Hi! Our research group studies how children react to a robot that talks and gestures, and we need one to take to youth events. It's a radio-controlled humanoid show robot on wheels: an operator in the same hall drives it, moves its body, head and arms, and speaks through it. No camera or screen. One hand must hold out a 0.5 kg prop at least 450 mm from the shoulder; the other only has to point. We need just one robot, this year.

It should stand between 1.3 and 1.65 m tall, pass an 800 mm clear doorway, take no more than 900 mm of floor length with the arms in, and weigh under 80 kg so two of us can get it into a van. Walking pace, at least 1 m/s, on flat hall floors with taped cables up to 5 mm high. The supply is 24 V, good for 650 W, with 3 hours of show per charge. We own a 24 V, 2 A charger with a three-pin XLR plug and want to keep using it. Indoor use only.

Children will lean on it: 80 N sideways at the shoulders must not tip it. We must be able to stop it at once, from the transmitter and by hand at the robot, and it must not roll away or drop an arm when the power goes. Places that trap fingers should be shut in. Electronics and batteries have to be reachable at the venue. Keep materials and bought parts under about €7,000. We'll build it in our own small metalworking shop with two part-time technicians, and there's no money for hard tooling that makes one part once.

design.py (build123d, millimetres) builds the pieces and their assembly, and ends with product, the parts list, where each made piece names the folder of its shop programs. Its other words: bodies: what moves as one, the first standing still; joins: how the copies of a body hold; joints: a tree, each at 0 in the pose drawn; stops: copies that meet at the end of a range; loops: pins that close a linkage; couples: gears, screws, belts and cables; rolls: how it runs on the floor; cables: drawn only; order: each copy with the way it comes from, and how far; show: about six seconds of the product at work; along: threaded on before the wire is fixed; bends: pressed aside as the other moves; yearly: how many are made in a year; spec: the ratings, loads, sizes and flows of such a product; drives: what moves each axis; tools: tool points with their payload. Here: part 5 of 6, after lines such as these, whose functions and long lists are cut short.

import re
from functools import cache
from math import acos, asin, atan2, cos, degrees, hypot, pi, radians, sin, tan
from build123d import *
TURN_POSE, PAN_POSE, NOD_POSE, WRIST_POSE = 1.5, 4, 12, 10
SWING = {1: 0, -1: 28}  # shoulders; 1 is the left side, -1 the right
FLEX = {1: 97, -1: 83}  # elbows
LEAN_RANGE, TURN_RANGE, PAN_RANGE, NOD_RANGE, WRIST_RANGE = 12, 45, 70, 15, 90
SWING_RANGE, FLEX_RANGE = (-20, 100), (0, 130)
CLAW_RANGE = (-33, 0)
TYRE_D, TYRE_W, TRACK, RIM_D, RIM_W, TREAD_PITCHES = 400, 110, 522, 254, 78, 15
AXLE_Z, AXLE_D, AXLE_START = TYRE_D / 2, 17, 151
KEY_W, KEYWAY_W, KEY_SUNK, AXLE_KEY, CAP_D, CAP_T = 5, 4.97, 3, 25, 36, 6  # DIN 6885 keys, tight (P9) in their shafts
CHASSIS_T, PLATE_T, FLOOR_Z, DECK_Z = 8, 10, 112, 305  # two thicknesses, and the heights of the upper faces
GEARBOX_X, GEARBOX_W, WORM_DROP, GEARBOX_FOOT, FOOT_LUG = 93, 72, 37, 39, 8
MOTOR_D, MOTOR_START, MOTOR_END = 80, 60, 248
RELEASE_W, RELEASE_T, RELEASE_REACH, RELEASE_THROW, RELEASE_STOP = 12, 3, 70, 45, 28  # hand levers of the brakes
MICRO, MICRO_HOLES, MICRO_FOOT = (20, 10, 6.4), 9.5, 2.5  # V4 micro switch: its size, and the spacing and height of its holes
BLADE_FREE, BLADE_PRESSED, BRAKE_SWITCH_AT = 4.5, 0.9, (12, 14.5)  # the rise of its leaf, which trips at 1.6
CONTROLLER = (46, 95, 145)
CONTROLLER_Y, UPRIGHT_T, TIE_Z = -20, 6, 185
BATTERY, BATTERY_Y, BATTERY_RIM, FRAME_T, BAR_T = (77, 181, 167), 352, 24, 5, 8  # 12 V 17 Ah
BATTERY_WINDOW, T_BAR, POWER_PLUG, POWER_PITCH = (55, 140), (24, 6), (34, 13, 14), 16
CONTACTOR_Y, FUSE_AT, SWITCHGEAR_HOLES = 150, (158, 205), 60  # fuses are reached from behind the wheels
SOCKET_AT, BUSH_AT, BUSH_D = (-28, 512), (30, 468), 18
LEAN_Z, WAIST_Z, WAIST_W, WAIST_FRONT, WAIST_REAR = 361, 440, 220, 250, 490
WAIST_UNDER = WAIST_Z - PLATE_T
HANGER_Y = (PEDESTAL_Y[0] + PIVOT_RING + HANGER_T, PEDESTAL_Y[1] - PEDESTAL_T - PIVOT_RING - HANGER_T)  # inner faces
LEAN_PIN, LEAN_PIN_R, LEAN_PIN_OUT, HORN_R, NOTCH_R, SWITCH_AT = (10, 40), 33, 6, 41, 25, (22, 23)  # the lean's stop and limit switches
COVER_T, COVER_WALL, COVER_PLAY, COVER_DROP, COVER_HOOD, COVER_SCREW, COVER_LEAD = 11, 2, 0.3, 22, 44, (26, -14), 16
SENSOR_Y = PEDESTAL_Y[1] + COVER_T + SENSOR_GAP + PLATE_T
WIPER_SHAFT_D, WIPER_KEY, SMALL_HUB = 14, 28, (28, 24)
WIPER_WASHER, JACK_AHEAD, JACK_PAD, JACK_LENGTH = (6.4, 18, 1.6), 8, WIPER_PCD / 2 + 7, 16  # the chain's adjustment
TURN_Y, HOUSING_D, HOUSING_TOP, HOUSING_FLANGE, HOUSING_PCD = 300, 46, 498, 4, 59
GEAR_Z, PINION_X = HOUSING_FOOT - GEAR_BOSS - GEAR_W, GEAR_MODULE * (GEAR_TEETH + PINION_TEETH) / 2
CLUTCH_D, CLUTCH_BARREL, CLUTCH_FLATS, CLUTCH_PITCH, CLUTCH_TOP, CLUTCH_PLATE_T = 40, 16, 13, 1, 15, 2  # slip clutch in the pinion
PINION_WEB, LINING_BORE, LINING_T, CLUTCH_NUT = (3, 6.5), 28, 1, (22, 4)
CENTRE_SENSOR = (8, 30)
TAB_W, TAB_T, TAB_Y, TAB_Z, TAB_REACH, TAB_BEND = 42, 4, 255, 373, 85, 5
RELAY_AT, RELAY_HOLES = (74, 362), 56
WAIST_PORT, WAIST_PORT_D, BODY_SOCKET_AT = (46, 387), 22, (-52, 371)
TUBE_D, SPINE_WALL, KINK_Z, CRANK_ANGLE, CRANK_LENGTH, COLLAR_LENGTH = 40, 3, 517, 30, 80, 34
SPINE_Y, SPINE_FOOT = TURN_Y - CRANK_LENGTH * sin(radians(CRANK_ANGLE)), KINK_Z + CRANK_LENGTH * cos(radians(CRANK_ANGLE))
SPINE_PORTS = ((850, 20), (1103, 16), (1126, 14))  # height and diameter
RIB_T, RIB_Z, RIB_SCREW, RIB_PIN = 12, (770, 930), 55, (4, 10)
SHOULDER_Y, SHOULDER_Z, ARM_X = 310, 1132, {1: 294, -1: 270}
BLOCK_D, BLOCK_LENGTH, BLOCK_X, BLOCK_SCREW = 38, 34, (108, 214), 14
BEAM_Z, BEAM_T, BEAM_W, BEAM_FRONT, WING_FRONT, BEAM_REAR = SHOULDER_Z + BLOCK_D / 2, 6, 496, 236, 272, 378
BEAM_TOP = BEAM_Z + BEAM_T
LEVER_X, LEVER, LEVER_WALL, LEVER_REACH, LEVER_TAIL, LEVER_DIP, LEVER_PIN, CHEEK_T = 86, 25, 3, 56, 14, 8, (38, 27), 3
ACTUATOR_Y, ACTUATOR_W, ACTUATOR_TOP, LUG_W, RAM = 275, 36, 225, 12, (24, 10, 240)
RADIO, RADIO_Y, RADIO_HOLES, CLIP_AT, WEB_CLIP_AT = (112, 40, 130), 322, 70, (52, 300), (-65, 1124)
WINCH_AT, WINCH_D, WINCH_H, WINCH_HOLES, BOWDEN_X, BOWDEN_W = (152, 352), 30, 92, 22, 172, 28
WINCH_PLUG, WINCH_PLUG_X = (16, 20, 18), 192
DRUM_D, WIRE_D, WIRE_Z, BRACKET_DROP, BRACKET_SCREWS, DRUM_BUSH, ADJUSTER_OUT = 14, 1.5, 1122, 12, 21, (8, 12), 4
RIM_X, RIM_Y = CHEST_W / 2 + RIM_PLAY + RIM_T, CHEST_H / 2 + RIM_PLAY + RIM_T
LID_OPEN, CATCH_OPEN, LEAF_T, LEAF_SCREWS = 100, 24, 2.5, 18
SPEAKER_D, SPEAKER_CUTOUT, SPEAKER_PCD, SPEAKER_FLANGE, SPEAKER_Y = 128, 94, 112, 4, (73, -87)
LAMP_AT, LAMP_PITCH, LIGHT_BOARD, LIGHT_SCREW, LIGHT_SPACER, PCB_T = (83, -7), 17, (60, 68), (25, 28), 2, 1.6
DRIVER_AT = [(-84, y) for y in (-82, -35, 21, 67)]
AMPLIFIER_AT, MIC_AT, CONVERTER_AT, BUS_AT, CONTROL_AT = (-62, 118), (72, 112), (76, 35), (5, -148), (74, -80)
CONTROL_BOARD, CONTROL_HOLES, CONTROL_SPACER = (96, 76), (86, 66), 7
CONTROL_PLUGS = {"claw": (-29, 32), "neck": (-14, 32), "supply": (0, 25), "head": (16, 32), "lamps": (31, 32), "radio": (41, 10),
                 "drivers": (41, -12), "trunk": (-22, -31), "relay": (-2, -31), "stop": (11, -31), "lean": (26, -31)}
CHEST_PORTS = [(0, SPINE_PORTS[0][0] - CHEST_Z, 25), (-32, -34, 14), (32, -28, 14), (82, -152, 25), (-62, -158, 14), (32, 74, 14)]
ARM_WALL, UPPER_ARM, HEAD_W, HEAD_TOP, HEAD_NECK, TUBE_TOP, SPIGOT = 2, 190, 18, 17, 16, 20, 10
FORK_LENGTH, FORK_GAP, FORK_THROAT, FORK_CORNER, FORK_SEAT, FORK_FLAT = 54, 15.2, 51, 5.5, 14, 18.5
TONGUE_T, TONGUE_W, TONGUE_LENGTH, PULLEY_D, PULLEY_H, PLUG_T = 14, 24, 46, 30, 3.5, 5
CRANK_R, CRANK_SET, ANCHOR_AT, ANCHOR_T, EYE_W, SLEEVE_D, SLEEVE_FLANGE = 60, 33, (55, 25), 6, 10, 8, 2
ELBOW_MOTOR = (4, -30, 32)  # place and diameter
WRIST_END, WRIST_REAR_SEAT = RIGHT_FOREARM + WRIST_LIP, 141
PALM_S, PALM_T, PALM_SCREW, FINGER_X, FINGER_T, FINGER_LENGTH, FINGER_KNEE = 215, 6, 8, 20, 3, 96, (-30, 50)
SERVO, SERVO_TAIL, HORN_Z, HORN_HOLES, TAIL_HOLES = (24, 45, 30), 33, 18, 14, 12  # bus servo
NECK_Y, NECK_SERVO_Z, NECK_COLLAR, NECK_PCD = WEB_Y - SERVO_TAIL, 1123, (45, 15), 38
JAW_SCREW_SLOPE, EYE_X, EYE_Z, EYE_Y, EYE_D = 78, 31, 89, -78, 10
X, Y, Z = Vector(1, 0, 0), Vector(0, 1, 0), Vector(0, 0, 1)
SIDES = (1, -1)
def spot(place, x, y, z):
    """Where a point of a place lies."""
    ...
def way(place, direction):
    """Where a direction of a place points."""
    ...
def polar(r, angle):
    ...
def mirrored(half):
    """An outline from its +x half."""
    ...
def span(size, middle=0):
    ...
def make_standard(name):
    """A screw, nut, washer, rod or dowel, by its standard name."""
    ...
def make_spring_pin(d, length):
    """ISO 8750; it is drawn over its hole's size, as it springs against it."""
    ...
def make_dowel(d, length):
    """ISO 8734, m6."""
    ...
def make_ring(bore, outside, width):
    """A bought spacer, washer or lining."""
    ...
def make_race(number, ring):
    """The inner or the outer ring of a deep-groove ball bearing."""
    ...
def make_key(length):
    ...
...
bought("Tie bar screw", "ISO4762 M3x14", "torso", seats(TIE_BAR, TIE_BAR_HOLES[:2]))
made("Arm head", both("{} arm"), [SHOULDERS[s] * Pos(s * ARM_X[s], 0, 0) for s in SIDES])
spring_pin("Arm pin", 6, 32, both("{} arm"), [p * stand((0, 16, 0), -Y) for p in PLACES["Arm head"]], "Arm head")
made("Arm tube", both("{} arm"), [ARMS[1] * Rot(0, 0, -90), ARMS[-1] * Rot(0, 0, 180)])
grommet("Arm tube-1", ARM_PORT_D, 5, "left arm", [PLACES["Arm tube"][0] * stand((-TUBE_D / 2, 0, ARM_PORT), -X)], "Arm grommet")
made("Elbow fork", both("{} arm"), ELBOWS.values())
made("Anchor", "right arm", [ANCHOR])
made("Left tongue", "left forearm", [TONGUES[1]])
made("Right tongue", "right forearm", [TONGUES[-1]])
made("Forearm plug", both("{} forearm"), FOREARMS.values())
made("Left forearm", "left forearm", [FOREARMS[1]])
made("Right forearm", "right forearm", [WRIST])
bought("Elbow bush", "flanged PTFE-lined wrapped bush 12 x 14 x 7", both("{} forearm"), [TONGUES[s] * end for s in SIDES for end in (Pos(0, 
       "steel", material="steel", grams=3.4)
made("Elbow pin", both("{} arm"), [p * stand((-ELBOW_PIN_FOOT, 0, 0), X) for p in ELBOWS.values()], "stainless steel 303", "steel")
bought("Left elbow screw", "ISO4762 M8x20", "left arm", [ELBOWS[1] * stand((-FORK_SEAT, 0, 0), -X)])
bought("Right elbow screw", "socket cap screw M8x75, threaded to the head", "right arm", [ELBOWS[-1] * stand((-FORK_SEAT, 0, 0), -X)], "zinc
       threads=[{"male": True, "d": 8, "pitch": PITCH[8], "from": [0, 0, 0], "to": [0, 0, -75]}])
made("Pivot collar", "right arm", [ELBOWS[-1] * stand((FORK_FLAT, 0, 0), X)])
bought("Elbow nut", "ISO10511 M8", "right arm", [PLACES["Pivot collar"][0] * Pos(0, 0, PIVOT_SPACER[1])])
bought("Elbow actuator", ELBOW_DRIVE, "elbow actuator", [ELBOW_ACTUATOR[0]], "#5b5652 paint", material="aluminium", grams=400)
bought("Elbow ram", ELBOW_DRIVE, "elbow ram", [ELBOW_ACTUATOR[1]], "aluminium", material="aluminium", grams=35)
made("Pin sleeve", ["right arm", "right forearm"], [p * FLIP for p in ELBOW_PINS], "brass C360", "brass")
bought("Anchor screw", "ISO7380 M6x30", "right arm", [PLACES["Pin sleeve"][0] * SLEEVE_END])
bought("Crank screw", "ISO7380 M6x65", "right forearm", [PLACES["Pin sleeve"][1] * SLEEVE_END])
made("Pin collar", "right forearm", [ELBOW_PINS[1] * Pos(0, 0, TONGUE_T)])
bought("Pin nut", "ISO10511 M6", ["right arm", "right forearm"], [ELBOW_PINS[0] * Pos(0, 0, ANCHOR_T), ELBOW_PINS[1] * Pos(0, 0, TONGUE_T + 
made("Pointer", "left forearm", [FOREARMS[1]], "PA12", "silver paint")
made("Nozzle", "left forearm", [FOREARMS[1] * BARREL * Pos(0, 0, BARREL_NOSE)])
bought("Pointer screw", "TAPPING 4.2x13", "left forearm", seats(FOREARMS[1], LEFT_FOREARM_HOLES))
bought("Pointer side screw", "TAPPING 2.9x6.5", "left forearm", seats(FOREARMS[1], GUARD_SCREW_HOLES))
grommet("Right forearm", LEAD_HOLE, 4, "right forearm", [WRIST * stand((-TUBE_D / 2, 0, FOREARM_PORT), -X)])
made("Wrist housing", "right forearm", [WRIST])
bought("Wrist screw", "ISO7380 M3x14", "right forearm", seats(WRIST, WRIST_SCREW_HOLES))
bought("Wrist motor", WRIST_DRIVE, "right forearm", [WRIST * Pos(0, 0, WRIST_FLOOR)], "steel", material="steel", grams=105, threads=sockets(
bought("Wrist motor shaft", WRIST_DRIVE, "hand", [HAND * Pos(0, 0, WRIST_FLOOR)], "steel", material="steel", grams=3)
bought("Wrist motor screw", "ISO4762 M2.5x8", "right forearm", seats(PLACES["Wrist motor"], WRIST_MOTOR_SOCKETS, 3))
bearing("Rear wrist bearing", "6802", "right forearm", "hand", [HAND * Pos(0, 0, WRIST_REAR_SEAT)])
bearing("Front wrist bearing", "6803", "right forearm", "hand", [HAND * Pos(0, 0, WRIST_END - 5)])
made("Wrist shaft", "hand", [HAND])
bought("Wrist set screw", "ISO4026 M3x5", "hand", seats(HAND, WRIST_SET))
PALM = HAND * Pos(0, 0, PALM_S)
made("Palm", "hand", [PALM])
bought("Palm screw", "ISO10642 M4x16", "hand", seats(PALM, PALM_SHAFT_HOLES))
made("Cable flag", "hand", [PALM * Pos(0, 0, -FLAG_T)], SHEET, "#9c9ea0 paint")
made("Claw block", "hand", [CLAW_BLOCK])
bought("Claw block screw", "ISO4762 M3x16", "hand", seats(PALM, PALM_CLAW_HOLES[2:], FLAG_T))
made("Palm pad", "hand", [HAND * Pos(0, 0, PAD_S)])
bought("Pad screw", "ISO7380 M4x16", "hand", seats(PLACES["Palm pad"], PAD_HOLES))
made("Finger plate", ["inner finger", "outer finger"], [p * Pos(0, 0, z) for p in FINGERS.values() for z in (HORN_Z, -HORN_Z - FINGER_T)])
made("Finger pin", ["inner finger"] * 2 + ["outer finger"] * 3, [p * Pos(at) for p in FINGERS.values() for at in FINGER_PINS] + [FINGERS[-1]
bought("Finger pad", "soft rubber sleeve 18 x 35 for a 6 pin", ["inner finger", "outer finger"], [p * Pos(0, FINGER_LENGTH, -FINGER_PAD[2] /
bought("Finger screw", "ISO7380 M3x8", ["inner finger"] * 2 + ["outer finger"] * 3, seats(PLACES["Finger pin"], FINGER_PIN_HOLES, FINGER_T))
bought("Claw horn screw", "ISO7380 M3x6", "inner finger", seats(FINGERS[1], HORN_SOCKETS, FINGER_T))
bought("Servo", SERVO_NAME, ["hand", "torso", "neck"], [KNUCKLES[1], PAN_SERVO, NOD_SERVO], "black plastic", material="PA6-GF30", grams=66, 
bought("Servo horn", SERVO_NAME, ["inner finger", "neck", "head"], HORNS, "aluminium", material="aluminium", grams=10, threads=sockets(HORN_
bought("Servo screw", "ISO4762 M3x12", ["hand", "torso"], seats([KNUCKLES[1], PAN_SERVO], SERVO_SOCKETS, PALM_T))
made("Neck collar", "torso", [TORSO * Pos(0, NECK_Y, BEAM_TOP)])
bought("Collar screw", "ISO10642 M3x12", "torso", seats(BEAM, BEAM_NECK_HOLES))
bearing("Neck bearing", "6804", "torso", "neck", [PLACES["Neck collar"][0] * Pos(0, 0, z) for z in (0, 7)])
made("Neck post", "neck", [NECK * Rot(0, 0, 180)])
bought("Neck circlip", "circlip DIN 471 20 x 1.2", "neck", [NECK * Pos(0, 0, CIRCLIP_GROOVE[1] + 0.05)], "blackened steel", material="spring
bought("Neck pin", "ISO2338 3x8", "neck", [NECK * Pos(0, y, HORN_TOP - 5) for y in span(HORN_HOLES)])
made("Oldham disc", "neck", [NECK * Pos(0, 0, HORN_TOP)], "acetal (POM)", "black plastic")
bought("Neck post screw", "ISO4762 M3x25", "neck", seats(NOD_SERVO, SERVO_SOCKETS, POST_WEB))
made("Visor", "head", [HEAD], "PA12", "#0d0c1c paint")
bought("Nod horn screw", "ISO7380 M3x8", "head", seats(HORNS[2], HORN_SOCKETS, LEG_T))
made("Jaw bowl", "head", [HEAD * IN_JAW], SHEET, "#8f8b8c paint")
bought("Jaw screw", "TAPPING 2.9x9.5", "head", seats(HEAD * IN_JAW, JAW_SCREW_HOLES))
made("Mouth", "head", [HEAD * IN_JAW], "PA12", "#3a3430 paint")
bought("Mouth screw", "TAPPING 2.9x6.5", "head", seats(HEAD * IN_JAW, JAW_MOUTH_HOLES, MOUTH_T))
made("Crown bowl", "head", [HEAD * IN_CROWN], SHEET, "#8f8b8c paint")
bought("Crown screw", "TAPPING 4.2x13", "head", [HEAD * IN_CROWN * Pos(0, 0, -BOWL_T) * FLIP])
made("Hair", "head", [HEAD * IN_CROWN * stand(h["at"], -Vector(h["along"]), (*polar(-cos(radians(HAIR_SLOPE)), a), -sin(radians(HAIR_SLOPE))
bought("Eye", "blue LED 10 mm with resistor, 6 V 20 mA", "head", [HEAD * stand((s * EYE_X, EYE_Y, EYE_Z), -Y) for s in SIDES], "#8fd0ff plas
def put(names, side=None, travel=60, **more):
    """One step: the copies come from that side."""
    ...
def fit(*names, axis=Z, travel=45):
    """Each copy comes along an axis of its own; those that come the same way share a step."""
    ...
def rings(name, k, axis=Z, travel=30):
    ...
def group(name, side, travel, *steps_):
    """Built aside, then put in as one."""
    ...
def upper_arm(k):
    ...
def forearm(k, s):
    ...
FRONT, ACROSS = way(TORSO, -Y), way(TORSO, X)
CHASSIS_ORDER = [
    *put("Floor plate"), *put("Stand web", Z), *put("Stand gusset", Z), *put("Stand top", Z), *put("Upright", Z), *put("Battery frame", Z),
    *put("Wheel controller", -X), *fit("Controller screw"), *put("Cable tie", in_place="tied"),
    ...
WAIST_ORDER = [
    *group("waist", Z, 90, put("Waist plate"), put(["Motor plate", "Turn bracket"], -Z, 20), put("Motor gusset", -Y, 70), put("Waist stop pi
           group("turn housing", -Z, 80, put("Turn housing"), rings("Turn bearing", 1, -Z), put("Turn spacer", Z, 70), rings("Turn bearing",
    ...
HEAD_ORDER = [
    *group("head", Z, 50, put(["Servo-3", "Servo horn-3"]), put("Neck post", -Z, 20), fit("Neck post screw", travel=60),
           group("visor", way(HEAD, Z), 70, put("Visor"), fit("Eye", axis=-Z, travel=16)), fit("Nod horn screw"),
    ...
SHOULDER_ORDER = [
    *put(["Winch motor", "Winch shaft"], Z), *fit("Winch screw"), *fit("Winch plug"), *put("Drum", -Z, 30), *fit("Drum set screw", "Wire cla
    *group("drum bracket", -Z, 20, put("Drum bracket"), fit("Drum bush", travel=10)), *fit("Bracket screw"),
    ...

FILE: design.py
CLAW_ORDER = [
    *fit("Palm"), *fit("Palm screw"), *put(["Servo-1", "Servo horn-1"], way(HAND, Z)), *fit("Servo screw-1", "Servo screw-2", travel=20),
    *put("Claw block", way(HAND, Z)), *put("Cable flag", way(HAND, -X)), *fit("Claw block screw", travel=20), *fit("Palm pad"), *fit("Pad screw"),
    *fit("Finger pin-5"), *fit("Finger plate-1"), *fit("Finger plate-3"), *fit(*each("Finger pin")[:4], axis=-Z), *fit("Finger pad", axis=-Z),
    *fit("Finger plate-2", axis=-Z), *fit("Finger plate-4", axis=-Z), *fit("Claw horn screw"), *fit("Finger screw"),
]
ARM_ORDER = [
    *group("left arm", ACROSS, 30, upper_arm(1), fit("Arm grommet", travel=10),
           group("left forearm", way(ELBOWS[1], -Z), 70, forearm(1, 1),
                 group("pointer", way(FOREARMS[1], Z), 80, put("Pointer"), fit("Nozzle"), fit("Pointer side screw", travel=15)), fit("Pointer screw")), fit("Elbow pin-1"), fit("Left elbow screw")),
    *group("right arm", -ACROSS, 30, upper_arm(2), put("Anchor", way(ARMS[-1], Y), 20),
           group("right forearm", way(ELBOWS[-1], -Z), 70, forearm(2, -1),
                 group("wrist", way(HAND, Z), 110, put("Wrist housing"), put(["Wrist motor", "Wrist motor shaft"], way(HAND, -Z), 20), fit("Wrist motor screw"),
                       rings("Rear wrist bearing", 1), rings("Front wrist bearing", 1), fit("Wrist shaft"), fit("Wrist set screw", travel=20)), fit("Wrist screw", "Right forearm grommet"), CLAW_ORDER),
           fit("Elbow pin-2"), fit("Right elbow screw", travel=85), fit("Pivot collar"), fit("Elbow nut"), fit("Pin sleeve", travel=20), put(["Elbow actuator", "Elbow ram"], way(ARMS[-1], -X), 30),
           fit("Anchor screw", "Crank screw", travel=75), fit("Pin collar"), fit("Pin nut")),
    *fit("Arm pin", axis=-Z),
]
CHEST_ORDER = [
    *group("chest back", FRONT, 30, put("Chest back"), put("Back rim", -FRONT, 90),
           group("tray", FRONT, 90, put("Tray"), put(["Joint driver", "Amplifier", "Mic receiver", "Converter", "Bus bar", "Board spacer"], FRONT, 20), fit("Module screw"),
                 put("Control board", FRONT, 20), fit("Board screw"))), *fit("Chest screw", "Large chest grommet", "Small chest grommet", travel=90),
    *group("chest lid", FRONT, 40, put("Chest lid"), put("Lid rim", FRONT), put("Chest panel", FRONT, 20), put("Loudspeaker", FRONT), fit("Speaker screw", "Panel screw"), fit("Speaker nut", "Panel nut", travel=12),
           put("Light spacer", -FRONT, 10), group("lights", -FRONT, 20, put("Light board"), fit(*LAMP_COLOURS, travel=10)), fit("Light screw"), fit("Light nut", travel=12),
           fit("Catch keeper", travel=10), fit(*each("Lid rim screw")[4:], travel=12)),
    *[step for k in (1, 2) for unit in (("Hinge base", "Hinge leaf"), ("Catch base", "Catch hasp")) for step in fit(*[f"{name}-{k}" for name in unit], travel=10)],
    *fit("Case handle", travel=10), *fit(*each("Lid rim screw")[:4], "Back rim screw", travel=12), *put("Tie bar", -Z, 10), *fit("Tie bar screw"),
]
ORDER = CHASSIS_ORDER + WAIST_ORDER + SHOULDER_ORDER + HEAD_ORDER + ARM_ORDER + CHEST_ORDER + fit("Battery plug", travel=30)


# ---------------------------------------------------------------- cables
def on(body, place, *points):
    """Points of a cable that a body carries."""
    return [(body, spot(place, *p)) for p in points]


def cable(d, finish, *runs):
    points = sum(runs, [])
    legs = [(b[1] - a[1]).normalized() for a, b in zip(points, points[1:])]
    headings = [(a + b).normalized() for a, b in zip(legs[:1] + legs, legs + legs[-1:])]
    return {"d": d, "finish": f"{finish} rubber", "through": [[body, at, heading] for (body, at), heading in zip(points, headings)]}


def base(*points):
    return on("chassis", Pos(), *points)


def waist(*points):
    return on("waist", Pos(), *points)


def torso(*points):
    return on("torso", TORSO, *points)


def chest(*points):
    """Points over the tray."""
    return on("torso", ON_TRAY, *points)


def terminal(size, at, x):
    """Rises from a module's terminal strip."""
    return chest(*[(at[0] + x, at[1] - size[1] / 2 + 5, size[2] + rise) for rise in (0, 16)])


def plug(name):
    """Rises from a plug of the control board."""
    return chest(*[(CONTROL_AT[0] + CONTROL_PLUGS[name][0], CONTROL_AT[1] + CONTROL_PLUGS[name][1], CONTROL_SPACER + PCB_T + rise) for rise in (0, 24)])


def port(k, x=0, y=0):
    """Leaves the chest through one of the holes in its back."""
    return chest(*[(CHEST_PORTS[k][0] + x, CHEST_PORTS[k][1] + y, z) for z in (16, -9)])


def spine(k, angle=None):
    """From the chest up the spine and out of one of its upper holes; the thin leads lie round the thick one, each at its angle."""
    (x, y), low, z = (0, 0) if angle is None else polar(4.2, angle), SPINE_PORTS[0][0], SPINE_PORTS[k][0]
    inside = [(-12, low + y + 1), (-3 - y / 2, low + 11 + y / 2), (-y, low + 30), (-y, low + 60), (y, z - 60), (y, z - 30), (y / 2 - 3, z - 11 + y / 2), (-12, z + y - 1), (-TUBE_D / 2 - 3, z + y)]
    return port(0, x, y) + torso(*[(x, SPINE_Y + v, h) for v, h in inside])


def waist_port(x, y):
    """Down through the waist plate."""
    return waist(*[(WAIST_PORT[0] + x, WAIST_PORT[1] + y, z) for z in (WAIST_Z + 25, WAIST_UNDER - 12)])


def pole(k, y):
    """Leaves a drive battery's plug, by its front (-1) or rear (1) contact."""
    return on("chassis", PLACES["Battery plug"][k], *[(y * SIDES[k] * POWER_PITCH / 2, 0, PLUG_BODY + out) for out in (0, 5)])


def tag(k, end):
    """Rises from the boot on a tag of a body battery."""
    return on("waist", PLACES["Body battery"][k] * Pos(BODY_POLES[end]), (0, 0, 5), (0, -2, 14))


def brake_switch(k, x):
    """Hangs from a terminal of a brake switch."""
    return on("chassis", BRAKE_SWITCHES[k], *[(x, -MICRO_FOOT - drop, 0) for drop in (0, 8)])


def fuse_block(x, y):
    """Rises from a terminal of the fuse block."""
    return base(*[(x - FUSE_AT[0], y + FUSE_AT[1], FLOOR_Z + z) for z in (30, 60)])


def over_battery(x):
    """Forward under the deck, between the right battery's T-bar and the bar."""
    return base(*[(x, BATTERY_Y + y, DECK_Z - CHASSIS_T - 7) for y in (88, 0, -90)])


def relay(x, y):
    """A terminal of the body's relay and fuse box."""
    return waist((RELAY_AT[0] + x, RELAY_AT[1] + y, WAIST_Z + 36))


def hanging(x, y=0):
    """The free loop from the chest to the waist, which the torso's turn takes up at either end of its range."""
    return torso((x + 4, 258 + y, 602)) + waist((x + 2, 262 + y, 548), (x, 260 + y, 492), (x - 3, 276 + y, 462), (x - 8, 304 + y, 462))


def into_lid(x, start, end):
    """Crosses to the lid along the hinge, where opening it only twists the lead."""
    return on("torso", CHEST, (x + 14, start, -32), (x, (3 * start + end) / 4, -12)) + on("chest lid", CHEST, (x, (start + 3 * end) / 4, 12), (x + 22, end, 16))


def back(run):
    return run[::-1]


def bowden(k):
    """The sheath and the cord that lift (0) or lower (1) the left forearm. The sheath is PTFE-lined and bows out behind the shoulder, to follow its whole swing.
    The cord is braided Dyneema of 2.4 kN; the winch pulls it with 390 N."""
    y, (fork_x, fork_y), s = WIRE_Y[k], FORK_WIRES[k], 2 * k - 1
    sheath = on("torso", BOWDEN, (y, WIRE_Z, BEAM_T + ADJUSTER_OUT + 6), (y, WIRE_Z, BEAM_T + ADJUSTER_OUT + 18)) + torso((222 - 4 * s, 362 + 5 * s, 1121), (240 - 4 * s, 400 + 3 * s, 1117), (266 - s, 424 + 4 * s, 1109))
    sheath += on("left arm", ARMS[1], (3 * s, 100 + 2 * s, -30), (4 + 3 * s, 66, -37))
    sheath += on("left arm", PLACES["Arm tube"][0], (-36, 3 * s, ARM_PORT + 7), (-TUBE_D / 2, 3 * s, ARM_PORT + 2), (-4, 4 * s, ARM_PORT - 9), (4, 7 * s, ARM_PORT - 32))
    sheath += on("left arm", ELBOWS[1], (fork_x, fork_y, FORK_END + 14), (fork_x, fork_y, FORK_END - 6))
    wrap = [(*polar((PULLEY_D + WIRE_D) / 2, a), TONGUE_T / 2 + fork_x) for a in (*((-80, -62), (90, 55, 20))[k], NIPPLES[k])]
    drum = on("winch", PLACES["Drum"][0], *[(*polar((DRUM_D + WIRE_D) / 2, s * a), s) for a in (180, 150, 120, 90)]) + on("torso", BOWDEN, (y, WIRE_Z, 0))
    return [cable(5, "#8a8478", sheath), cable(WIRE_D, "grey", drum, sheath, on("left arm", ELBOWS[1], (fork_x, fork_y, FORK_THROAT)), on("left forearm", TONGUES[1], *wrap))]


def right_arm(k):
    """From the spine, through the clip behind the beam's web, to the right shoulder."""
    y, z = polar(2.5, 120 * k)
    return (torso((-12 + 3 * k, 224, 1094 - 2 * k), (-30, 246, 1082 - 4 * k), (-36, 318, 1090 - 4 * k), (-30 + 3 * k, 358 + 2 * k, 1104 - 2 * k), (-40 + 2 * k, 362 + y, 1131 + z))
            + on("torso", WEB_CLIP, *[(x, 14 + z, 7 + y) for x in (-8, 8)]) + torso((-130, 366 + y, 1138 + z), (-196, 376 + y, 1130 - 4 * k)))


TERMINALS_Y, MOTOR_BOX = CONTROLLER_Y + CONTROLLER[1] + 10, (MOTOR_START + 70, AXLE_Z - WORM_DROP + MOTOR_D / 2 + 12)
BATTERY_LINK = [(143, 372, 275), (138, 404, 273), (108, 450, 268), (66, 463, 258), (20, 465, 250)]
HINGE_RUNS = ((165, SPEAKER_Y[0]), (30, SPEAKER_Y[1]))
BACK_OF_SPEAKER = [FACE * Pos(0, y, -48) for y in SPEAKER_Y]
FEED_AND_RETURN = ("red", "black")
# Leads are tied behind each grommet and at each terminal to take the pull, and hang free between; the ties and cable lugs aren't drawn
# Rails and leads
# Drive rail, 24 V 40 A: two 17 Ah batteries, each on a plug, 60 A fuse, contactor, wheel controller; 10 mm2. No pole or stud is bare.
#   Each wheel motor has two cores of 6 mm2 (40 A), and its spring brake (0.3 A, from the controller's brake output) a lead of its own.
#   The controller limits each motor to 20 A, which like the brake gives 35 N m at the wheel and keeps the castors down; it ramps, and halves the speed of turns on the spot.
#   The fuse block is fed ahead of the contactor: 3 A for the deck's charging socket, and 2 A for radio and stop loop.
# Stop loop, 24 V 0.6 A: its feed and its return each pass a contact of the radio's stop relay and one of the stop button, so no single short bridges either.
#   Opening it drops contactor and body relay, cuts all drives and lets the wheel brakes close; the arms hold on their screws and gears.
#   Its feed also passes both brake switches, in series, each closed only while its lever is down: with a brake released, the key starts nothing.
#   The coils hold through the contactor's auxiliary contact, so nothing restarts until the key is turned to start.
#   The loop shares the eight-core trunk with the wheel commands and the inhibit line.
# Charging: one 24 V 2 A charger suits either pack; its plug joins the socket's third pin to minus, which both rails share.
#   Both third pins lie on the inhibit line: the waist's by the relay box, the three-core relay lead, the control board and the trunk, the deck's at the fuse block.
#   The line goes to the wheel controller's inhibit input, and to the control board, which halts every joint.
# Body rail, 24 V 30 A: two 7 Ah batteries, the left one's minus linked to the right one's plus, 30 A fuse, relay, bus bar, four joint drivers (2 x 7.5 A, 15 A peak); 4 mm2.
#   Ahead of the relay: 3 A for the waist's charging socket.
#   Each driver, and the converter, has its own red feed from a fused way of the bus bar and its own black return to the minus bar.
#   Driver 1: lean motor (3 A, limited to 12 A; 1.5 mm2) and its limit switches, which stop it in the driver itself; turn motor, encoder and centre sensor (2 A).
#   Driver 2: shoulder actuators and potentiometers (3 A each).
#   Driver 3: winch and encoder (1.5 A), elbow actuator and potentiometer (2.5 A). Driver 4: wrist motor and encoder (0.6 A).
# 12 V 15 A, from the converter: amplifier (4 A), microphone receiver (0.2 A) and control board (8 A; 1.5 mm2), each on a two-core lead.
#   Each of the three bus servos (2.5 A) has its own fuse, plug and lead, and the eyes share the nod servo's.
#   Controller and chest lamps have a fuse of their own; the lean potentiometer is read at 5 V.
CABLES = [
    # Chassis
    cable(6, "black", pole(0, 1), base(*BATTERY_LINK), base(*[(-x, y, z) for x, y, z in back(BATTERY_LINK)]), back(pole(1, 1))),
    cable(6, "red", pole(0, -1), base((143, 332, 274), (151, 300, 267), (156, 254, 238), (FUSE_AT[0], 224, 196), (FUSE_AT[0], FUSE_AT[1] + 15, FLOOR_Z + 36))),
    cable(6, "red", base((FUSE_AT[0], FUSE_AT[1] - 15, FLOOR_Z + 36), (156, 186, 196), (124, 180, 226), (50, 172, 226), (8, 164, 208), (0, CONTACTOR_Y + 12, FLOOR_Z + 68))),
    cable(6, "red", base((0, CONTACTOR_Y - 12, FLOOR_Z + 68), (0, 131, 200), (4, 110, 212), (5, TERMINALS_Y, 212))),
    cable(6, "black", pole(1, -1), base((-143, 332, 274), (-144, 296, 270), (-120, 256, 264), (-76, 226, 256), (-26, 186, 240), (-6, 115, 224), (-5, TERMINALS_Y, 224))),
    *[cable(d, "black", base((s * 14, TERMINALS_Y, 232 + 7 * k), (s * 22, 108 - 2 * k, 238 + 7 * k), (s * 54, 126 - 7 * k, 248 + 5 * k), (s * (GEARBOX_X - 8), MOTOR_BOX[0] + 8 - 8 * k, 242 + 2 * k), (s * GEARBOX_X, MOTOR_BOX[0] + 8 - 8 * k, MOTOR_BOX[1])))
      for s in SIDES for k, d in enumerate((5, 5, 4))],
    cable(4, "red", base((-4, CONTACTOR_Y + 15, FLOOR_Z + 68), (-14, 170, 202), (-56, 176, 220), (-122, 184, 218)), back(fuse_block(7, -18))),
    cable(4, "black", base((-5, TERMINALS_Y, 216), (-12, 116, 216), (-40, 180, 228), (-122, 218, 226)), back(fuse_block(7, 18))),
    cable(3, "black", fuse_block(7, -6), base((-122, 194, 226), (-56, 164, 232), (-22, 150, 194), (-16, CONTACTOR_Y, 164))),
    cable(4, "grey", fuse_block(7, 6), base((-122, 204, 234), (-40, 160, 266), (-3, 110, 254), (0, TERMINALS_Y, 247))),
    cable(6, "black", base((*SOCKET_AT, DECK_Z - 24), (-28, 511, 260), (-30, 494, 242), (-35, 474, 254), (-42, 460, 282)), over_battery(-44), base((-76, 236, 282), (-142, 222, 240)), back(fuse_block(-7, 14))),
    cable(6, "black", plug("trunk"), chest((58, -126, 50), (71, -148, 44)), port(3, -6, -4), hanging(66), waist((50, 338, 492), (48, 368, 500)), waist_port(4, 4), waist((57, 405, 362)),
          base((80, 432, 342), (72, 464, 346), (40, 468, 340), (*BUSH_AT, DECK_Z + 8), (*BUSH_AT, DECK_Z - CHASSIS_T), (22, 474, 274), (-2, 476, 270), (-20, 464, 284)),
          over_battery(-24), base((-62, 216, 276), (-138, 198, 240)), back(fuse_block(-7, -14))),

    cable(3, "black", on("chassis", FUSES[-1], (16, -15, 18)), base((-134, 226, 129), (-128, 241, 125), (-118, 250, 126)), back(brake_switch(1, 6))),
    cable(3, "black", brake_switch(1, -6), base((-88, 249, 126), (-60, 243, 124), (0, 239, 124), (60, 243, 124), (88, 249, 126)), back(brake_switch(0, -6))),
    # Waist
    cable(4, "red", tag(0, MINUS), waist((124, 452, 571), (64, 428, 575), (-2, 412, 573)), back(tag(1, PLUS))),
    cable(4, "red", tag(0, PLUS), waist((132, 400, 566), (120, 382, 548), (96, 369, 504)), relay(16, 5)),
    cable(4, "black", tag(1, MINUS), waist((-22, 446, 570), (-31, 420, 573), (-18, 396, 566), (14, 384, 552), (52, 369, 512)), relay(-16, 5)),
    cable(5, "black", waist((*BODY_SOCKET_AT, WAIST_Z - 24), (-52, 374, 402), (-44, 390, 394), (-22, 395, 398), (20, 394, 400)), back(waist_port(-5, 2)), waist((48, 386, 496), (66, 376, 502)), relay(-2, 7)),
    cable(4, "red", relay(14, -6), waist((90, 352, 496), (96, 334, 504), (102, 318, 484)), back(hanging(116)), back(port(3, 7, 1)), chest((76, -151, 36), (42, -153, 48)), back(terminal(BUS_BAR, BUS_AT, 22))),
    cable(4, "black", relay(4, -6), waist((79, 352, 498), (83, 334, 508), (88, 318, 486)), back(hanging(100, -4)), back(port(3, 2, -7)), chest((72, -159, 34), (36, -158, 48)), back(terminal(BUS_BAR, BUS_AT, 15))),
    cable(4, "red", plug("relay"), chest((76, -122, 46), (85, -139, 38)), port(3, 5, 7), hanging(88), waist((76, 318, 484), (71, 334, 504), (67, 352, 496)), relay(-8, -6)),
    cable(5, "white", terminal(DRIVER, DRIVER_AT[0], -18), chest((-94, -112, 50), (-72, -146, 42)), port(4, -2), torso((-52, 262, 602)), waist((-48, 286, 566), (-56, 336, 534), (-72, 360, 502), (-88, 342, 474), (-96, 312, 460), (-116, 292, 452))),
    cable(4, "black", terminal(DRIVER, DRIVER_AT[0], -6), chest((-40, -122, 38), (50, -132, 38)), port(3, -6, 5), hanging(58, 4), waist((42, 338, 488), (42, 364, 492)), waist_port(-3, -4),
          waist((46, 406, 398), (56, 424, 391), (74, 424, 390), (PINION_X, TURN_Y + 109, TAB_Z + TAB_T + 13))),
    cable(3, "white", plug("lean"), port(3, 0, 1), hanging(73, -4), waist((54, 338, 500), (46, 372, 508)), waist_port(-1, 7), waist((46, 406, 409), (47, 421, 415)),
          on("waist", SENSOR_CLIP, *[(x, CLIP_REACH, CLIP_T + 2) for x in (14, 6, -6, -14)]), waist((41, 482, 420), (22, 496, 398), (4, 496, 376), (0, SENSOR_Y + 14, LEAN_Z + 6))),
    cable(3, "black", terminal(DRIVER, DRIVER_AT[0], 0), chest((-40, -116, 44), (50, -126, 44)), port(3, 0, 8), hanging(79, 4), waist((58, 336, 492), (52, 364, 492)), waist_port(5, -4), waist((56, 386, 392), (73, 410, 367)),
          base((76, 440, 362), (60, 448, 374)), on("chassis", SWITCHES[0], *[(COVER_LEAD - SWITCH_AT[1], -MICRO_FOOT - out, 0) for out in (14, 0)])),
    cable(2, "black", on("chassis", REAR_PEDESTAL, *[(x, y, -MICRO[2] / 2) for x, y in mirrored([(19, SWITCH_AT[1] - MICRO[0] / 2), (18, 0), (12, -12), (4, -17)])])),
    cable(3, "white", terminal(DRIVER, DRIVER_AT[0], -12), chest((-88, -110, 50), (-64, -144, 42)), port(4, 3.5), torso((-45, 262, 602)), waist((-42, 288, 566), (-44, 336, 538), (-22, 350, 512)),
          on("waist", CENTRE, (-2, 0, CENTRE_SENSOR[1] + 20), (0, 0, CENTRE_SENSOR[1]))),
    # Chest
    *[cable(4, colour, terminal(BUS_BAR, BUS_AT, 8 * k - 22 - 4 * j), chest((-40 + 5 * k, (at[1] - 160) / 2, 42 + 5 * j)), back(terminal(DRIVER, at, 20 - 5 * j)))
      for k, at in enumerate(DRIVER_AT) for j, colour in enumerate(FEED_AND_RETURN)],
    *[cable(4, colour, terminal(BUS_BAR, BUS_AT, 10 - 4 * j), chest((16 - 5 * j, -60, 40)), back(terminal(CONVERTER, CONVERTER_AT, -22 - 4 * j))) for j, colour in enumerate(FEED_AND_RETURN)],
    cable(4, "red", terminal(CONVERTER, CONVERTER_AT, -10), chest((10, 50, 46)), back(terminal(AMPLIFIER, AMPLIFIER_AT, 40))),
    cable(3, "red", terminal(CONVERTER, CONVERTER_AT, 4), chest((84, 52, 48)), back(terminal(MIC_RECEIVER, MIC_AT, 14))),
    cable(6, "red", terminal(CONVERTER, CONVERTER_AT, 18), chest((86, -20, 56)), back(plug("supply"))),
    cable(3, "grey", terminal(MIC_RECEIVER, MIC_AT, -20), chest((10, 98, 46)), back(terminal(AMPLIFIER, AMPLIFIER_AT, 26))),
    *[cable(2, colour, terminal(AMPLIFIER, AMPLIFIER_AT, -30 + 14 * k + y), into_lid(-129 + y / 2, *HINGE_RUNS[k]), on("chest lid", place, (-50, y, -2), (-30, y, -10), (-18, y, 0)))
      for k, place in enumerate(BACK_OF_SPEAKER) for colour, y in (("red", 3), ("black", -3))],
    cable(3, "grey", plug("drivers"), chest((90, -106, 44), (-20, -100, 44)), back(terminal(DRIVER, DRIVER_AT[0], 10))),
    *[cable(3, "grey", terminal(DRIVER, a, 6), chest((a[0] + 8, a[1] + 6, 44)), back(terminal(DRIVER, b, 10))) for a, b in zip(DRIVER_AT, DRIVER_AT[1:])],

    cable(5, "grey", plug("lamps"), chest((0, -120, 52)), into_lid(-122, -130, LAMP_AT[1]), on("chest lid", CHEST, (0, LAMP_AT[1], 18)),
          on("chest lid", PLACES["Light board"][0], (24, -16, 26), (*LIGHT_PLUG, 20), (*LIGHT_PLUG, PCB_T))),
    # Shoulders, neck and head
    *[cable(5, "black", terminal(DRIVER, DRIVER_AT[1], -18 + 6 * k), chest((-76, -48, 52), (CHEST_PORTS[k][0] - 14, CHEST_PORTS[k][1] - 4, 38)), port(k), torso((s * 42, 300, 744)), on(f"{SIDE[s]} actuator", ACTUATORS[s][0], (-s * 30, 70, 2), (-s * 6, 72, 28), (0, 56, 32)))
      for k, s in ((1, -1), (2, 1))],
    cable(5, "#77726f", plug("radio"), spine(2), torso((-14, 222, 1116), (-34, 232, 1092), (-42, 280, 1100), (-34, RADIO_Y - 12, 1096), (-30, RADIO_Y, RIB_Z[1] + RIB_T / 2 + RADIO[2]))),
    cable(3, "red", on("torso", RADIO_PLACE, (-RADIO[0] / 2, 0, 24), (-66, 0, 18), (-70, 0, 0), (-65, 0, -22)), on("torso", STOP, (-40, -6, -31), (-10, 0, -31))),
    cable(3, "red", plug("stop"), chest((60, -40, 50), (30, 30, 46)), port(5), torso((33, 268, 855), (34, 300, 872)), on("torso", STOP, (22, 2, -32), (10, 0, -31))),
    cable(3, "grey", terminal(DRIVER, DRIVER_AT[2], -18), spine(1, 300), torso((16, 224, 1096), (44, 256, 1086), (62, 325, 1076), (104, 356, 1076), (176, 390, 1104), (194, 396, 1146), (195, 380, 1165)),
          on("torso", PLACES["Winch plug"][0], (4, WINCH_PLUG[1] / 2, WINCH_PLUG[2] / 2))),
    cable(3, "grey", on("torso", PLACES["Winch plug"][0], (2, 0, WINCH_PLUG[2]), (1, 0, WINCH_PLUG[2] + 11)), on("torso", BOWDEN, (0, WINCH_LEAD_Z, BEAM_T + 3), (0, WINCH_LEAD_Z, 0)), on("torso", WINCH, (WINCH_D / 2 - 0.5, 0, WINCH_LEAD_Z))),
    cable(3, "black", plug("neck"), spine(1, 60), torso((18, 224, 1107), (44, 250, 1104), (66, 286, 1122), (68, 308, 1141), (CLIP_AT[0], 314, 1144), (38, 317, 1134), (30, 320, 1117), (SERVO[0] / 2, 322, NECK_SERVO_Z - 11))),
    cable(3, "black", plug("head"), spine(1, 0), torso((18, 223, 1101), (38, 244, 1090), (36, 278, 1070), (16, 292, 1072), (3, 294, 1094)),
          on("neck", NECK, *[(0, -r, z) for r, z in ((17, 1126), (16, 1141), (10, 1150), (7.5, 1160), (7.5, 1178), (10, 1187), (19, 1195), (24, 1205), (20, 1214), (SERVO[0] / 2, 1217))])),
    *[cable(2, colour, on("neck", NECK, (s * 3, SERVO[0] / 2, 1218), (s * 9, 26, 1232)), on("head", HEAD, (s * 28, 10, 24), (s * EYE_X, -30, 60), (s * EYE_X, EYE_Y + 24, EYE_Z - 3), (s * EYE_X, EYE_Y + 8, EYE_Z)))
      for s, colour in ((1, "red"), (-1, "black"))],
    cable(2, "black", on("head", HEAD, *[(s * x, EYE_Y + y, EYE_Z) for s, x, y in ((1, EYE_X, 8), (1, 18, 22), (-1, 18, 22), (-1, EYE_X, 8))])),
    # Arms
    *bowden(0), *bowden(1),
    cable(3, "black", terminal(DRIVER, DRIVER_AT[2], -6), spine(1, 120), right_arm(0), torso((-212, 424, 1092)), on("elbow actuator", ELBOW_ACTUATOR[0], (36, -74, 30), (12, -66, 22), (ELBOW_MOTOR[0], ELBOW_MOTOR[1] - ELBOW_MOTOR[2] / 2 - 1, 20))),
    cable(3, "black", terminal(DRIVER, DRIVER_AT[3], -18), spine(1, 180), right_arm(1), torso((-226, 380, 1080)), on("right arm", ARMS[-1], (26, 30, -90), (-16, 24, -130), (-36, -6, -160)),
          on("right forearm", WRIST, (-42, 8, 36), (-34, 0, FOREARM_PORT - 2), (-TUBE_D / 2, 0, FOREARM_PORT), (-10, 0, FOREARM_PORT))),
    cable(3, "#8a7f70", plug("claw"), spine(1, 240), right_arm(2), on("right arm", ARMS[-1], (30, 118, -44), (-30, 126, -56), (-58, 60, -76)), torso((-345, 230, 990), (-410, 170, 940), (-452, 150, 950), (-430, 125, 1005), (-372, 70, 1050)),
          on("hand", PALM, (FLAG_EYE[0] - 6, FLAG_EYE[1] + 4, -26), (*FLAG_EYE, 0), (-28, 28, 12), (4, 27, 12), (FINGER_X, SERVO[2] / 2, 14))),
]

# ---------------------------------------------------------------- joints
def hinge(name, on, moves, place, axis, limits=None, pose=0, **more):
    """A hinge at a place; its limits count from the zero of the axis, where the pose stands at that angle."""
    entry = {"name": name, "type": "hinge", "on": on, "moves": moves, "at": place.position, "axis": way(place, axis), **more}
    return {**entry, "range": [v - pose for v in limits]} if limits else entry


def ram(name, on, moves, places, shortest, longest):
    length = (places[1].position - places[0].position).length
    return {"name": name, "type": "slide", "on": on, "moves": moves, "at": places[1].position, "axis": way(places[0], Z), "range": [shortest - length, longest - length]}


def shoulder_reach(swing):
    """From pin to pin of a shoulder's actuator."""
    return (spot(Pos(0, SHOULDER_Y, SHOULDER_Z) * Rot(LEVER_DIP - swing, 0, 0), 0, -LEVER_PIN[0], -LEVER_PIN[1]) - Vector(0, ACTUATOR_Y, RIB_Z[0])).length


def elbow_reach(flex):
    """From pin to pin of the elbow's actuator."""
    return (Vector(polar(CRANK_R, 90 - CRANK_SET - flex)) - Vector(ANCHOR_AT[0], ANCHOR_AT[1] + UPPER_ARM)).length


JOINTS = [
    *[hinge(f"{SIDE[s]} wheel", "chassis", f"{SIDE[s]} wheel", Pos(s * TRACK / 2, 0, AXLE_Z), X) for s in SIDES],
    *[hinge(f"{name} swivel", "chassis", f"{name} fork", place, Z) for name, place in CASTORS.items()],
    *[hinge(f"{name} roll", f"{name} fork", f"{name} wheel", place, Z) for name, place in zip(CASTORS, PLACES["Castor wheel"])],
    *[hinge(f"{SIDE[s]} brake release", "chassis", f"{SIDE[s]} brake lever", PLACES["Brake lever"][k], -s * Z, (0, RELEASE_THROW), holds_by=[f"Wheel motor-{k + 1}", f"Brake lever-{k + 1}"])
      for k, s in enumerate(SIDES)],
    hinge("waist lean", "chassis", "waist", Pos(0, sum(HANGER_Y) / 2, LEAN_Z), Y, span(2 * LEAN_RANGE)),
    hinge("lean motor", "waist", "lean motor", SMALL_SPROCKET, -Z),
    hinge("torso turn", "waist", "torso", TURN * Pos(0, 0, WAIST_Z), Z, span(2 * TURN_RANGE), TURN_POSE),
    hinge("turn pinion", "waist", "turn pinion", PLACES["Turn pinion"][0], Z),
    hinge("neck turn", "torso", "neck", NECK * Pos(0, 0, BEAM_TOP), Z, span(2 * PAN_RANGE), PAN_POSE),
    hinge("head nod", "neck", "head", HEAD, X, span(2 * NOD_RANGE), NOD_POSE),
    *[hinge(f"{SIDE[s]} shoulder", "torso", f"{SIDE[s]} arm", SHOULDERS[s] * Pos(s * BLOCK_X[1], 0, 0), -X, SWING_RANGE, SWING[s]) for s in SIDES],
    *[hinge(f"{SIDE[s]} actuator tilt", "torso", f"{SIDE[s]} actuator", ACTUATORS[s][0], X, (-6, 6)) for s in SIDES],
    *[ram(f"{SIDE[s]} ram", f"{SIDE[s]} actuator", f"{SIDE[s]} ram", ACTUATORS[s], *map(shoulder_reach, SWING_RANGE)) for s in SIDES],
    *[hinge(f"{SIDE[s]} elbow", f"{SIDE[s]} arm", f"{SIDE[s]} forearm", ELBOWS[s], -X, FLEX_RANGE, FLEX[s]) for s in SIDES],
    hinge("winch", "torso", "winch", PLACES["Drum"][0], Z),
    hinge("elbow actuator tilt", "right arm", "elbow actuator", ELBOW_ACTUATOR[0], X, (-12, 12)),
    ram("elbow ram", "elbow actuator", "elbow ram", ELBOW_ACTUATOR, *map(elbow_reach, FLEX_RANGE)),
    hinge("wrist", "right forearm", "hand", HAND * Pos(0, 0, WRIST_END), Z, span(2 * WRIST_RANGE), WRIST_POSE),
    hinge("claw", "hand", "inner finger", FINGERS[1], Z, CLAW_RANGE),
    hinge("outer finger", "hand", "outer finger", FINGERS[-1], Z, CLAW_RANGE),
    *[hinge(f"{end} catch", "torso", f"{end} hasp", CATCHES[k] * Pos(HASP_PIVOT[0], 0, HASP_PIVOT[1]), -Y, (0, CATCH_OPEN), holds_by=[f"Catch base-{k + 1}", f"Catch hasp-{k + 1}"])
      for k, end in enumerate(("lower", "upper"))],
    hinge("chest lid", "torso", "chest lid", CHEST * Pos(-RIM_X - LEAF_T, 0, 0), -Y, (0, LID_OPEN),
          after={"lower catch": CATCH_OPEN, "upper catch": CATCH_OPEN}, holds_by=["Catch hasp-1", "Catch keeper-1"]),
]


def drive(joint, fixed, moving, rated, peak, speed, brake=False):
    return {"joint": joint, "by": [fixed, moving], "rated": rated, "peak": peak, "speed": speed, "brake": brake}


if __name__ == "__main__":
    assembly = Compound(children=[
        PLACES["Floor plate"][0] * make_floor_plate(),  # Floor plate-1
        PLACES["Deck"][0] * make_deck(),  # Deck-1
        *[place * make_post() for place in PLACES["Post"]],  # Post
        *[place * make_standard(PIECES["Floor screw"]["bought"]) for place in PLACES["Floor screw"]],  # Floor screw
        *[place * make_standard(PIECES["Deck screw"]["bought"]) for place in PLACES["Deck screw"]],  # Deck screw
        *[place * make_stand_web() for place in PLACES["Stand web"]],  # Stand web
        *[place * make_stand_gusset() for place in PLACES["Stand gusset"]],  # Stand gusset
        *[place * make_stand_top() for place in PLACES["Stand top"]],  # Stand top
        PLACES["Upright"][0] * make_upright(),  # Upright-1
        *[place * make_rail() for place in PLACES["Rail"]],  # Rail
        *[place * make_gearbox() for place in PLACES["Gearbox"]],  # Gearbox
        *[place * make_wheel_motor() for place in PLACES["Wheel motor"]],  # Wheel motor
        *[place * make_brake_lever() for place in PLACES["Brake lever"]],  # Brake lever
        *[place * make_micro_switch() for place in PLACES["Brake switch"]],  # Brake switch
        *[place * make_switch_lever(BLADE_PRESSED) for place in PLACES["Brake switch lever"]],  # Brake switch lever
        *[place * make_standard(PIECES["Brake switch screw"]["bought"]) for place in PLACES["Brake switch screw"]],  # Brake switch screw
        *[place * make_gearbox_shaft() for place in PLACES["Gearbox shaft"]],  # Gearbox shaft
        *[place * make_standard(PIECES["Gearbox screw"]["bought"]) for place in PLACES["Gearbox screw"]],  # Gearbox screw
        *[place * make_pillow_block() for place in PLACES["Pillow block"]],  # Pillow block
        *[place * make_pillow_insert() for place in PLACES["Pillow insert"]],  # Pillow insert
        *[place * make_standard(PIECES["Insert set screw"]["bought"]) for place in PLACES["Insert set screw"]],  # Insert set screw
        *[place * make_pillow_shim() for place in PLACES["Pillow shim"]],  # Pillow shim
        *[place * make_standard(PIECES["Pillow screw"]["bought"]) for place in PLACES["Pillow screw"]],  # Pillow screw
        *[place * make_standard(PIECES["Pillow nut"]["bought"]) for place in PLACES["Pillow nut"]],  # Pillow nut
        *[place * make_coupling() for place in PLACES["Coupling"]],  # Coupling
        *[place * make_standard(PIECES["Coupling screw"]["bought"]) for place in PLACES["Coupling screw"]],  # Coupling screw
        *[place * make_standard(PIECES["Coupling nut"]["bought"]) for place in PLACES["Coupling nut"]],  # Coupling nut
        *[place * make_axle() for place in PLACES["Axle"]],  # Axle
        *[place * make_key(AXLE_KEY) for place in PLACES["Axle key"]],  # Axle key
        *[place * make_hub() for place in PLACES["Hub"]],  # Hub
        *[place * make_shaft_cap() for place in PLACES["Shaft cap"]],  # Shaft cap
        *[place * make_standard(PIECES["Cap screw"]["bought"]) for place in PLACES["Cap screw"]],  # Cap screw
        *[place * make_tyre() for place in PLACES["Tyre"]],  # Tyre
        *[place * make_wheel_rim() for place in PLACES["Wheel rim"]],  # Wheel rim
        *[place * make_standard(PIECES["Wheel screw"]["bought"]) for place in PLACES["Wheel screw"]],  # Wheel screw
        *[place * make_castor_plate() for place in PLACES["Castor plate"]],  # Castor plate
        *[place * make_castor_fork() for place in PLACES["Castor fork"]],  # Castor fork
        *[place * make_castor_wheel() for place in PLACES["Castor wheel"]],  # Castor wheel
        *[place * make_standard(PIECES["Castor screw"]["bought"]) for place in PLACES["Castor screw"]],  # Castor screw
        PLACES["Wheel controller"][0] * make_wheel_controller(),  # Wheel controller-1
        *[place * make_standard(PIECES["Controller screw"]["bought"]) for place in PLACES["Controller screw"]],  # Controller screw
        PLACES["Cable tie"][0] * make_cable_tie(),  # Cable tie-1
        *[place * make_drive_battery() for place in PLACES["Drive battery"]],  # Drive battery
        *[place * make_battery_plug() for place in PLACES["Battery plug"]],  # Battery plug
        PLACES["Battery frame"][0] * make_battery_frame(),  # Battery frame-1
        PLACES["Battery bar"][0] * make_battery_bar(),  # Battery bar-1
        PLACES["Battery liner"][0] * make_battery_liner(),  # Battery liner-1
        PLACES["Battery pad"][0] * make_battery_pad(),  # Battery pad-1
        *[place * make_standard(PIECES["Battery rod"]["bought"]) for place in PLACES["Battery rod"]],  # Battery rod
        *[place * make_standard(PIECES["Battery nut"]["bought"]) for place in PLACES["Battery nut"]],  # Battery nut
        *[place * make_lifting_spring() for place in PLACES["Lifting spring"]],  # Lifting spring
        *[place * make_standard(PIECES["Spring nut"]["bought"]) for place in PLACES["Spring nut"]],  # Spring nut
        PLACES["Contactor"][0] * make_contactor(),  # Contactor-1
        PLACES["Fuse holder"][0] * make_fuse_holder(),  # Fuse holder-1
        PLACES["Fuse block"][0] * make_fuse_block(),  # Fuse block-1
        *[place * make_standard(PIECES["Switchgear screw"]["bought"]) for place in PLACES["Switchgear screw"]],  # Switchgear screw
        *[place * make_charge_socket() for place in PLACES["Charge socket"]],  # Charge socket
        *[place * make_standard(PIECES["Socket screw"]["bought"]) for place in PLACES["Socket screw"]],  # Socket screw
        PLACES["Deck grommet"][0] * make_grommet(*GROMMETS["Deck grommet"]),  # Deck grommet-1
        PLACES["Waist foot"][0] * make_waist_foot(),  # Waist foot-1
        *[place * make_standard(PIECES["Foot screw"]["bought"]) for place in PLACES["Foot screw"]],  # Foot screw
        PLACES["Front pedestal"][0] * make_front_pedestal(),  # Front pedestal-1
        PLACES["Rear pedestal"][0] * make_rear_pedestal(),  # Rear pedestal-1
        *[place * make_standard(PIECES["Pedestal screw"]["bought"]) for place in PLACES["Pedestal screw"]],  # Pedestal screw
        *[place * make_micro_switch() for place in PLACES["Limit switch"]],  # Limit switch
        *[place * make_switch_lever(BLADE_FREE) for place in PLACES["Switch lever"]],  # Switch lever
        *[place * make_standard(PIECES["Switch screw"]["bought"]) for place in PLACES["Switch screw"]],  # Switch screw
        PLACES["Stop cover"][0] * make_stop_cover(),  # Stop cover-1
        *[place * make_standard(PIECES["Cover screw"]["bought"]) for place in PLACES["Cover screw"]],  # Cover screw
        PLACES["Pivot shaft"][0] * make_pivot_shaft(),  # Pivot shaft-1
        *[place * make_bearing_ring() for place in PLACES["Bearing ring"]],  # Bearing ring
        PLACES["Bearing spacer"][0] * make_bearing_spacer(),  # Bearing spacer-1
        PLACES["Large sprocket"][0] * make_large_sprocket(),  # Large sprocket-1
        *[place * make_spring_pin(*SPRING_PINS["Sprocket pin"]) for place in PLACES["Sprocket pin"]],  # Sprocket pin
        PLACES["Pivot washer"][0] * make_standard(PIECES["Pivot washer"]["bought"]),  # Pivot washer-1
        PLACES["Pivot nut"][0] * make_standard(PIECES["Pivot nut"]["bought"]),  # Pivot nut-1
        PLACES["Waist plate"][0] * make_waist_plate(),  # Waist plate-1
        PLACES["Waist plate grommet"][0] * make_grommet(*GROMMETS["Waist plate grommet"]),  # Waist plate grommet-1
        PLACES["Motor plate"][0] * make_motor_plate(),  # Motor plate-1
        PLACES["Motor gusset"][0] * make_motor_gusset(),  # Motor gusset-1
        PLACES["Turn bracket"][0] * make_turn_bracket(),  # Turn bracket-1
        *[place * make_hanger() for place in PLACES["Hanger"]],  # Hanger
        *[place * make_standard(PIECES["Hanger screw"]["bought"]) for place in PLACES["Hanger screw"]],  # Hanger screw
        PLACES["Lean stop pin"][0] * make_dowel(*LEAN_PIN),  # Lean stop pin-1
        *[place * make_race("6204", "outer") for place in PLACES["Lean bearing outer ring"]],  # Lean bearing outer ring
        *[place * make_race("6204", "inner") for place in PLACES["Lean bearing inner ring"]],  # Lean bearing inner ring
        PLACES["Wiper gearbox"][0] * make_wiper_gearbox(),  # Wiper gearbox-1
        PLACES["Wiper motor"][0] * make_wiper_motor(),  # Wiper motor-1
        PLACES["Wiper shaft"][0] * make_wiper_shaft(),  # Wiper shaft-1
        PLACES["Wiper key"][0] * make_key(WIPER_KEY),  # Wiper key-1
        *[place * make_standard(PIECES["Wiper screw"]["bought"]) for place in PLACES["Wiper screw"]],  # Wiper screw
        *[place * make_ring(*WIPER_WASHER) for place in PLACES["Wiper washer"]],  # Wiper washer
        PLACES["Jack screw"][0] * make_standard(PIECES["Jack screw"]["bought"]),  # Jack screw-1
        PLACES["Jack nut"][0] * make_standard(PIECES["Jack nut"]["bought"]),  # Jack nut-1
        PLACES["Small sprocket"][0] * make_small_sprocket(),  # Small sprocket-1
        PLACES["Sprocket set screw"][0] * make_standard(PIECES["Sprocket set screw"]["bought"]),  # Sprocket set screw-1
        PLACES["Chain"][0] * make_chain(),  # Chain-1
        PLACES["Sensor plate"][0] * make_sensor_plate(),  # Sensor plate-1
        *[place * make_standard(PIECES["Sensor plate screw"]["bought"]) for place in PLACES["Sensor plate screw"]],  # Sensor plate screw
        PLACES["Lean sensor"][0] * make_lean_sensor(),  # Lean sensor-1
        PLACES["Lean sensor shaft"][0] * make_lean_sensor_shaft(),  # Lean sensor shaft-1
        *[place * make_standard(PIECES["Sensor screw"]["bought"]) for place in PLACES["Sensor screw"]],  # Sensor screw
        PLACES["Sensor lead clip"][0] * make_cable_clip(4),  # Sensor lead clip-1
        PLACES["Sensor clip screw"][0] * make_standard(PIECES["Sensor clip screw"]["bought"]),  # Sensor clip screw-1
        PLACES["Turn housing"][0] * make_turn_housing(),  # Turn housing-1
        PLACES["Turn spacer"][0] * make_turn_spacer(),  # Turn spacer-1
        *[place * make_standard(PIECES["Housing screw"]["bought"]) for place in PLACES["Housing screw"]],  # Housing screw
        *[place * make_race("6805", "outer") for place in PLACES["Turn bearing outer ring"]],  # Turn bearing outer ring
        *[place * make_race("6805", "inner") for place in PLACES["Turn bearing inner ring"]],  # Turn bearing inner ring
        PLACES["Turn motor"][0] * make_turn_motor(),  # Turn motor-1
        PLACES["Turn motor shaft"][0] * make_turn_motor_shaft(),  # Turn motor shaft-1
        *[place * make_standard(PIECES["Turn motor screw"]["bought"]) for place in PLACES["Turn motor screw"]],  # Turn motor screw
        PLACES["Turn pinion"][0] * make_turn_pinion(),  # Turn pinion-1
        PLACES["Clutch hub"][0] * make_clutch_hub(),  # Clutch hub-1
        PLACES["Clutch cross pin"][0] * make_spring_pin(*SPRING_PINS["Clutch cross pin"]),  # Clutch cross pin-1
        *[place * make_ring(LINING_BORE, CLUTCH_D, LINING_T) for place in PLACES["Clutch lining"]],  # Clutch lining
        PLACES["Clutch plate"][0] * make_clutch_plate(),  # Clutch plate-1
        PLACES["Clutch spring"][0] * make_disc_spring(),  # Clutch spring-1
        PLACES["Clutch nut"][0] * make_clutch_nut(),  # Clutch nut-1
        PLACES["Pinion pin"][0] * make_pinion_pin(),  # Pinion pin-1
        PLACES["Turn gear"][0] * make_turn_gear(),  # Turn gear-1
        PLACES["Gear stop pin"][0] * make_standard(PIECES["Gear stop pin"]["bought"]),  # Gear stop pin-1
        *[place * make_standard(PIECES["Waist stop pin"]["bought"]) for place in PLACES["Waist stop pin"]],  # Waist stop pin
        PLACES["Centre sensor"][0] * make_centre_sensor(),  # Centre sensor-1
        PLACES["Centre sensor nut"][0] * make_standard(PIECES["Centre sensor nut"]["bought"]),  # Centre sensor nut-1
        PLACES["Gear guard"][0] * make_gear_guard(),  # Gear guard-1
        *[place * make_standard(PIECES["Guard screw"]["bought"]) for place in PLACES["Guard screw"]],  # Guard screw
        PLACES["Battery cradle"][0] * make_battery_cradle(),  # Battery cradle-1
        *[place * make_standard(PIECES["Cradle screw"]["bought"]) for place in PLACES["Cradle screw"]],  # Cradle screw
        *[place * make_body_battery() for place in PLACES["Body battery"]],  # Body battery
        *[place * make_tag_boot() for place in PLACES["Tag boot"]],  # Tag boot
        *[place * make_battery_strap() for place in PLACES["Battery strap"]],  # Battery strap
        *[place * make_standard(PIECES["Strap screw"]["bought"]) for place in PLACES["Strap screw"]],  # Strap screw
        PLACES["Body relay"][0] * make_body_relay(),  # Body relay-1
        *[place * make_standard(PIECES["Relay screw"]["bought"]) for place in PLACES["Relay screw"]],  # Relay screw
        PLACES["Turn shaft"][0] * make_turn_shaft(),  # Turn shaft-1
        PLACES["Spine collar"][0] * make_spine_collar(),  # Spine collar-1
        PLACES["Spine crank"][0] * make_spine_crank(),  # Spine crank-1
        PLACES["Spine"][0] * make_spine(),  # Spine-1
        PLACES["Lower rib"][0] * make_lower_rib(),  # Lower rib-1
        PLACES["Upper rib"][0] * make_upper_rib(),  # Upper rib-1
        *[place * make_spring_pin(*SPRING_PINS["Rib pin"]) for place in PLACES["Rib pin"]],  # Rib pin
        PLACES["Shoulder beam"][0] * make_shoulder_beam(),  # Shoulder beam-1
        PLACES["Spine plug"][0] * make_spine_plug(),  # Spine plug-1
        PLACES["Beam web"][0] * make_beam_web(),  # Beam web-1
        *[place * make_beam_gusset() for place in PLACES["Beam gusset"]],  # Beam gusset
        PLACES["Bowden stop"][0] * make_bowden_stop(),  # Bowden stop-1
        PLACES["Low spine grommet"][0] * make_grommet(*GROMMETS["Low spine grommet"]),  # Low spine grommet-1
        PLACES["Middle spine grommet"][0] * make_grommet(*GROMMETS["Middle spine grommet"]),  # Middle spine grommet-1
        PLACES["Top spine grommet"][0] * make_grommet(*GROMMETS["Top spine grommet"]),  # Top spine grommet-1
        PLACES["Bowden stop grommet"][0] * make_grommet(*GROMMETS["Bowden stop grommet"]),  # Bowden stop grommet-1
        *[place * make_shoulder_block() for place in PLACES["Shoulder block"]],  # Shoulder block
        *[place * make_standard(PIECES["Block screw"]["bought"]) for place in PLACES["Block screw"]],  # Block screw
        *[place * make_race("6804", "outer") for place in PLACES["Shoulder bearing outer ring"]],  # Shoulder bearing outer ring
        *[place * make_race("6804", "inner") for place in PLACES["Shoulder bearing inner ring"]],  # Shoulder bearing inner ring
        PLACES["Left shoulder shaft"][0] * make_left_shoulder_shaft(),  # Left shoulder shaft-1
        PLACES["Right shoulder shaft"][0] * make_right_shoulder_shaft(),  # Right shoulder shaft-1
        *[place * make_lever() for place in PLACES["Lever"]],  # Lever
        *[place * make_lever_cheek() for place in PLACES["Lever cheek"]],  # Lever cheek
        *[place * make_spring_pin(*SPRING_PINS["Lever pin"]) for place in PLACES["Lever pin"]],  # Lever pin
        *[place * make_shoulder_actuator() for place in PLACES["Shoulder actuator"]],  # Shoulder actuator
        *[place * make_shoulder_ram() for place in PLACES["Shoulder ram"]],  # Shoulder ram
        *[place * make_tail_bush() for place in PLACES["Tail bush"]],  # Tail bush
        *[place * make_ram_bush() for place in PLACES["Ram bush"]],  # Ram bush
        *[place * make_standard(PIECES["Tail screw"]["bought"]) for place in PLACES["Tail screw"]],  # Tail screw
        *[place * make_standard(PIECES["Clevis screw"]["bought"]) for place in PLACES["Clevis screw"]],  # Clevis screw
        *[place * make_standard(PIECES["Clevis nut"]["bought"]) for place in PLACES["Clevis nut"]],  # Clevis nut
        PLACES["Radio"][0] * make_radio(),  # Radio-1
        *[place * make_standard(PIECES["Radio screw"]["bought"]) for place in PLACES["Radio screw"]],  # Radio screw
        PLACES["Stop bracket"][0] * make_stop_bracket(),  # Stop bracket-1
        PLACES["Stop button"][0] * make_stop_button(),  # Stop button-1
        PLACES["Stop nut"][0] * make_stop_nut(),  # Stop nut-1
        *[place * make_cable_clip(11) for place in PLACES["Cable clip"]],  # Cable clip
        *[place * make_standard(PIECES["Clip screw"]["bought"]) for place in PLACES["Clip screw"]],  # Clip screw
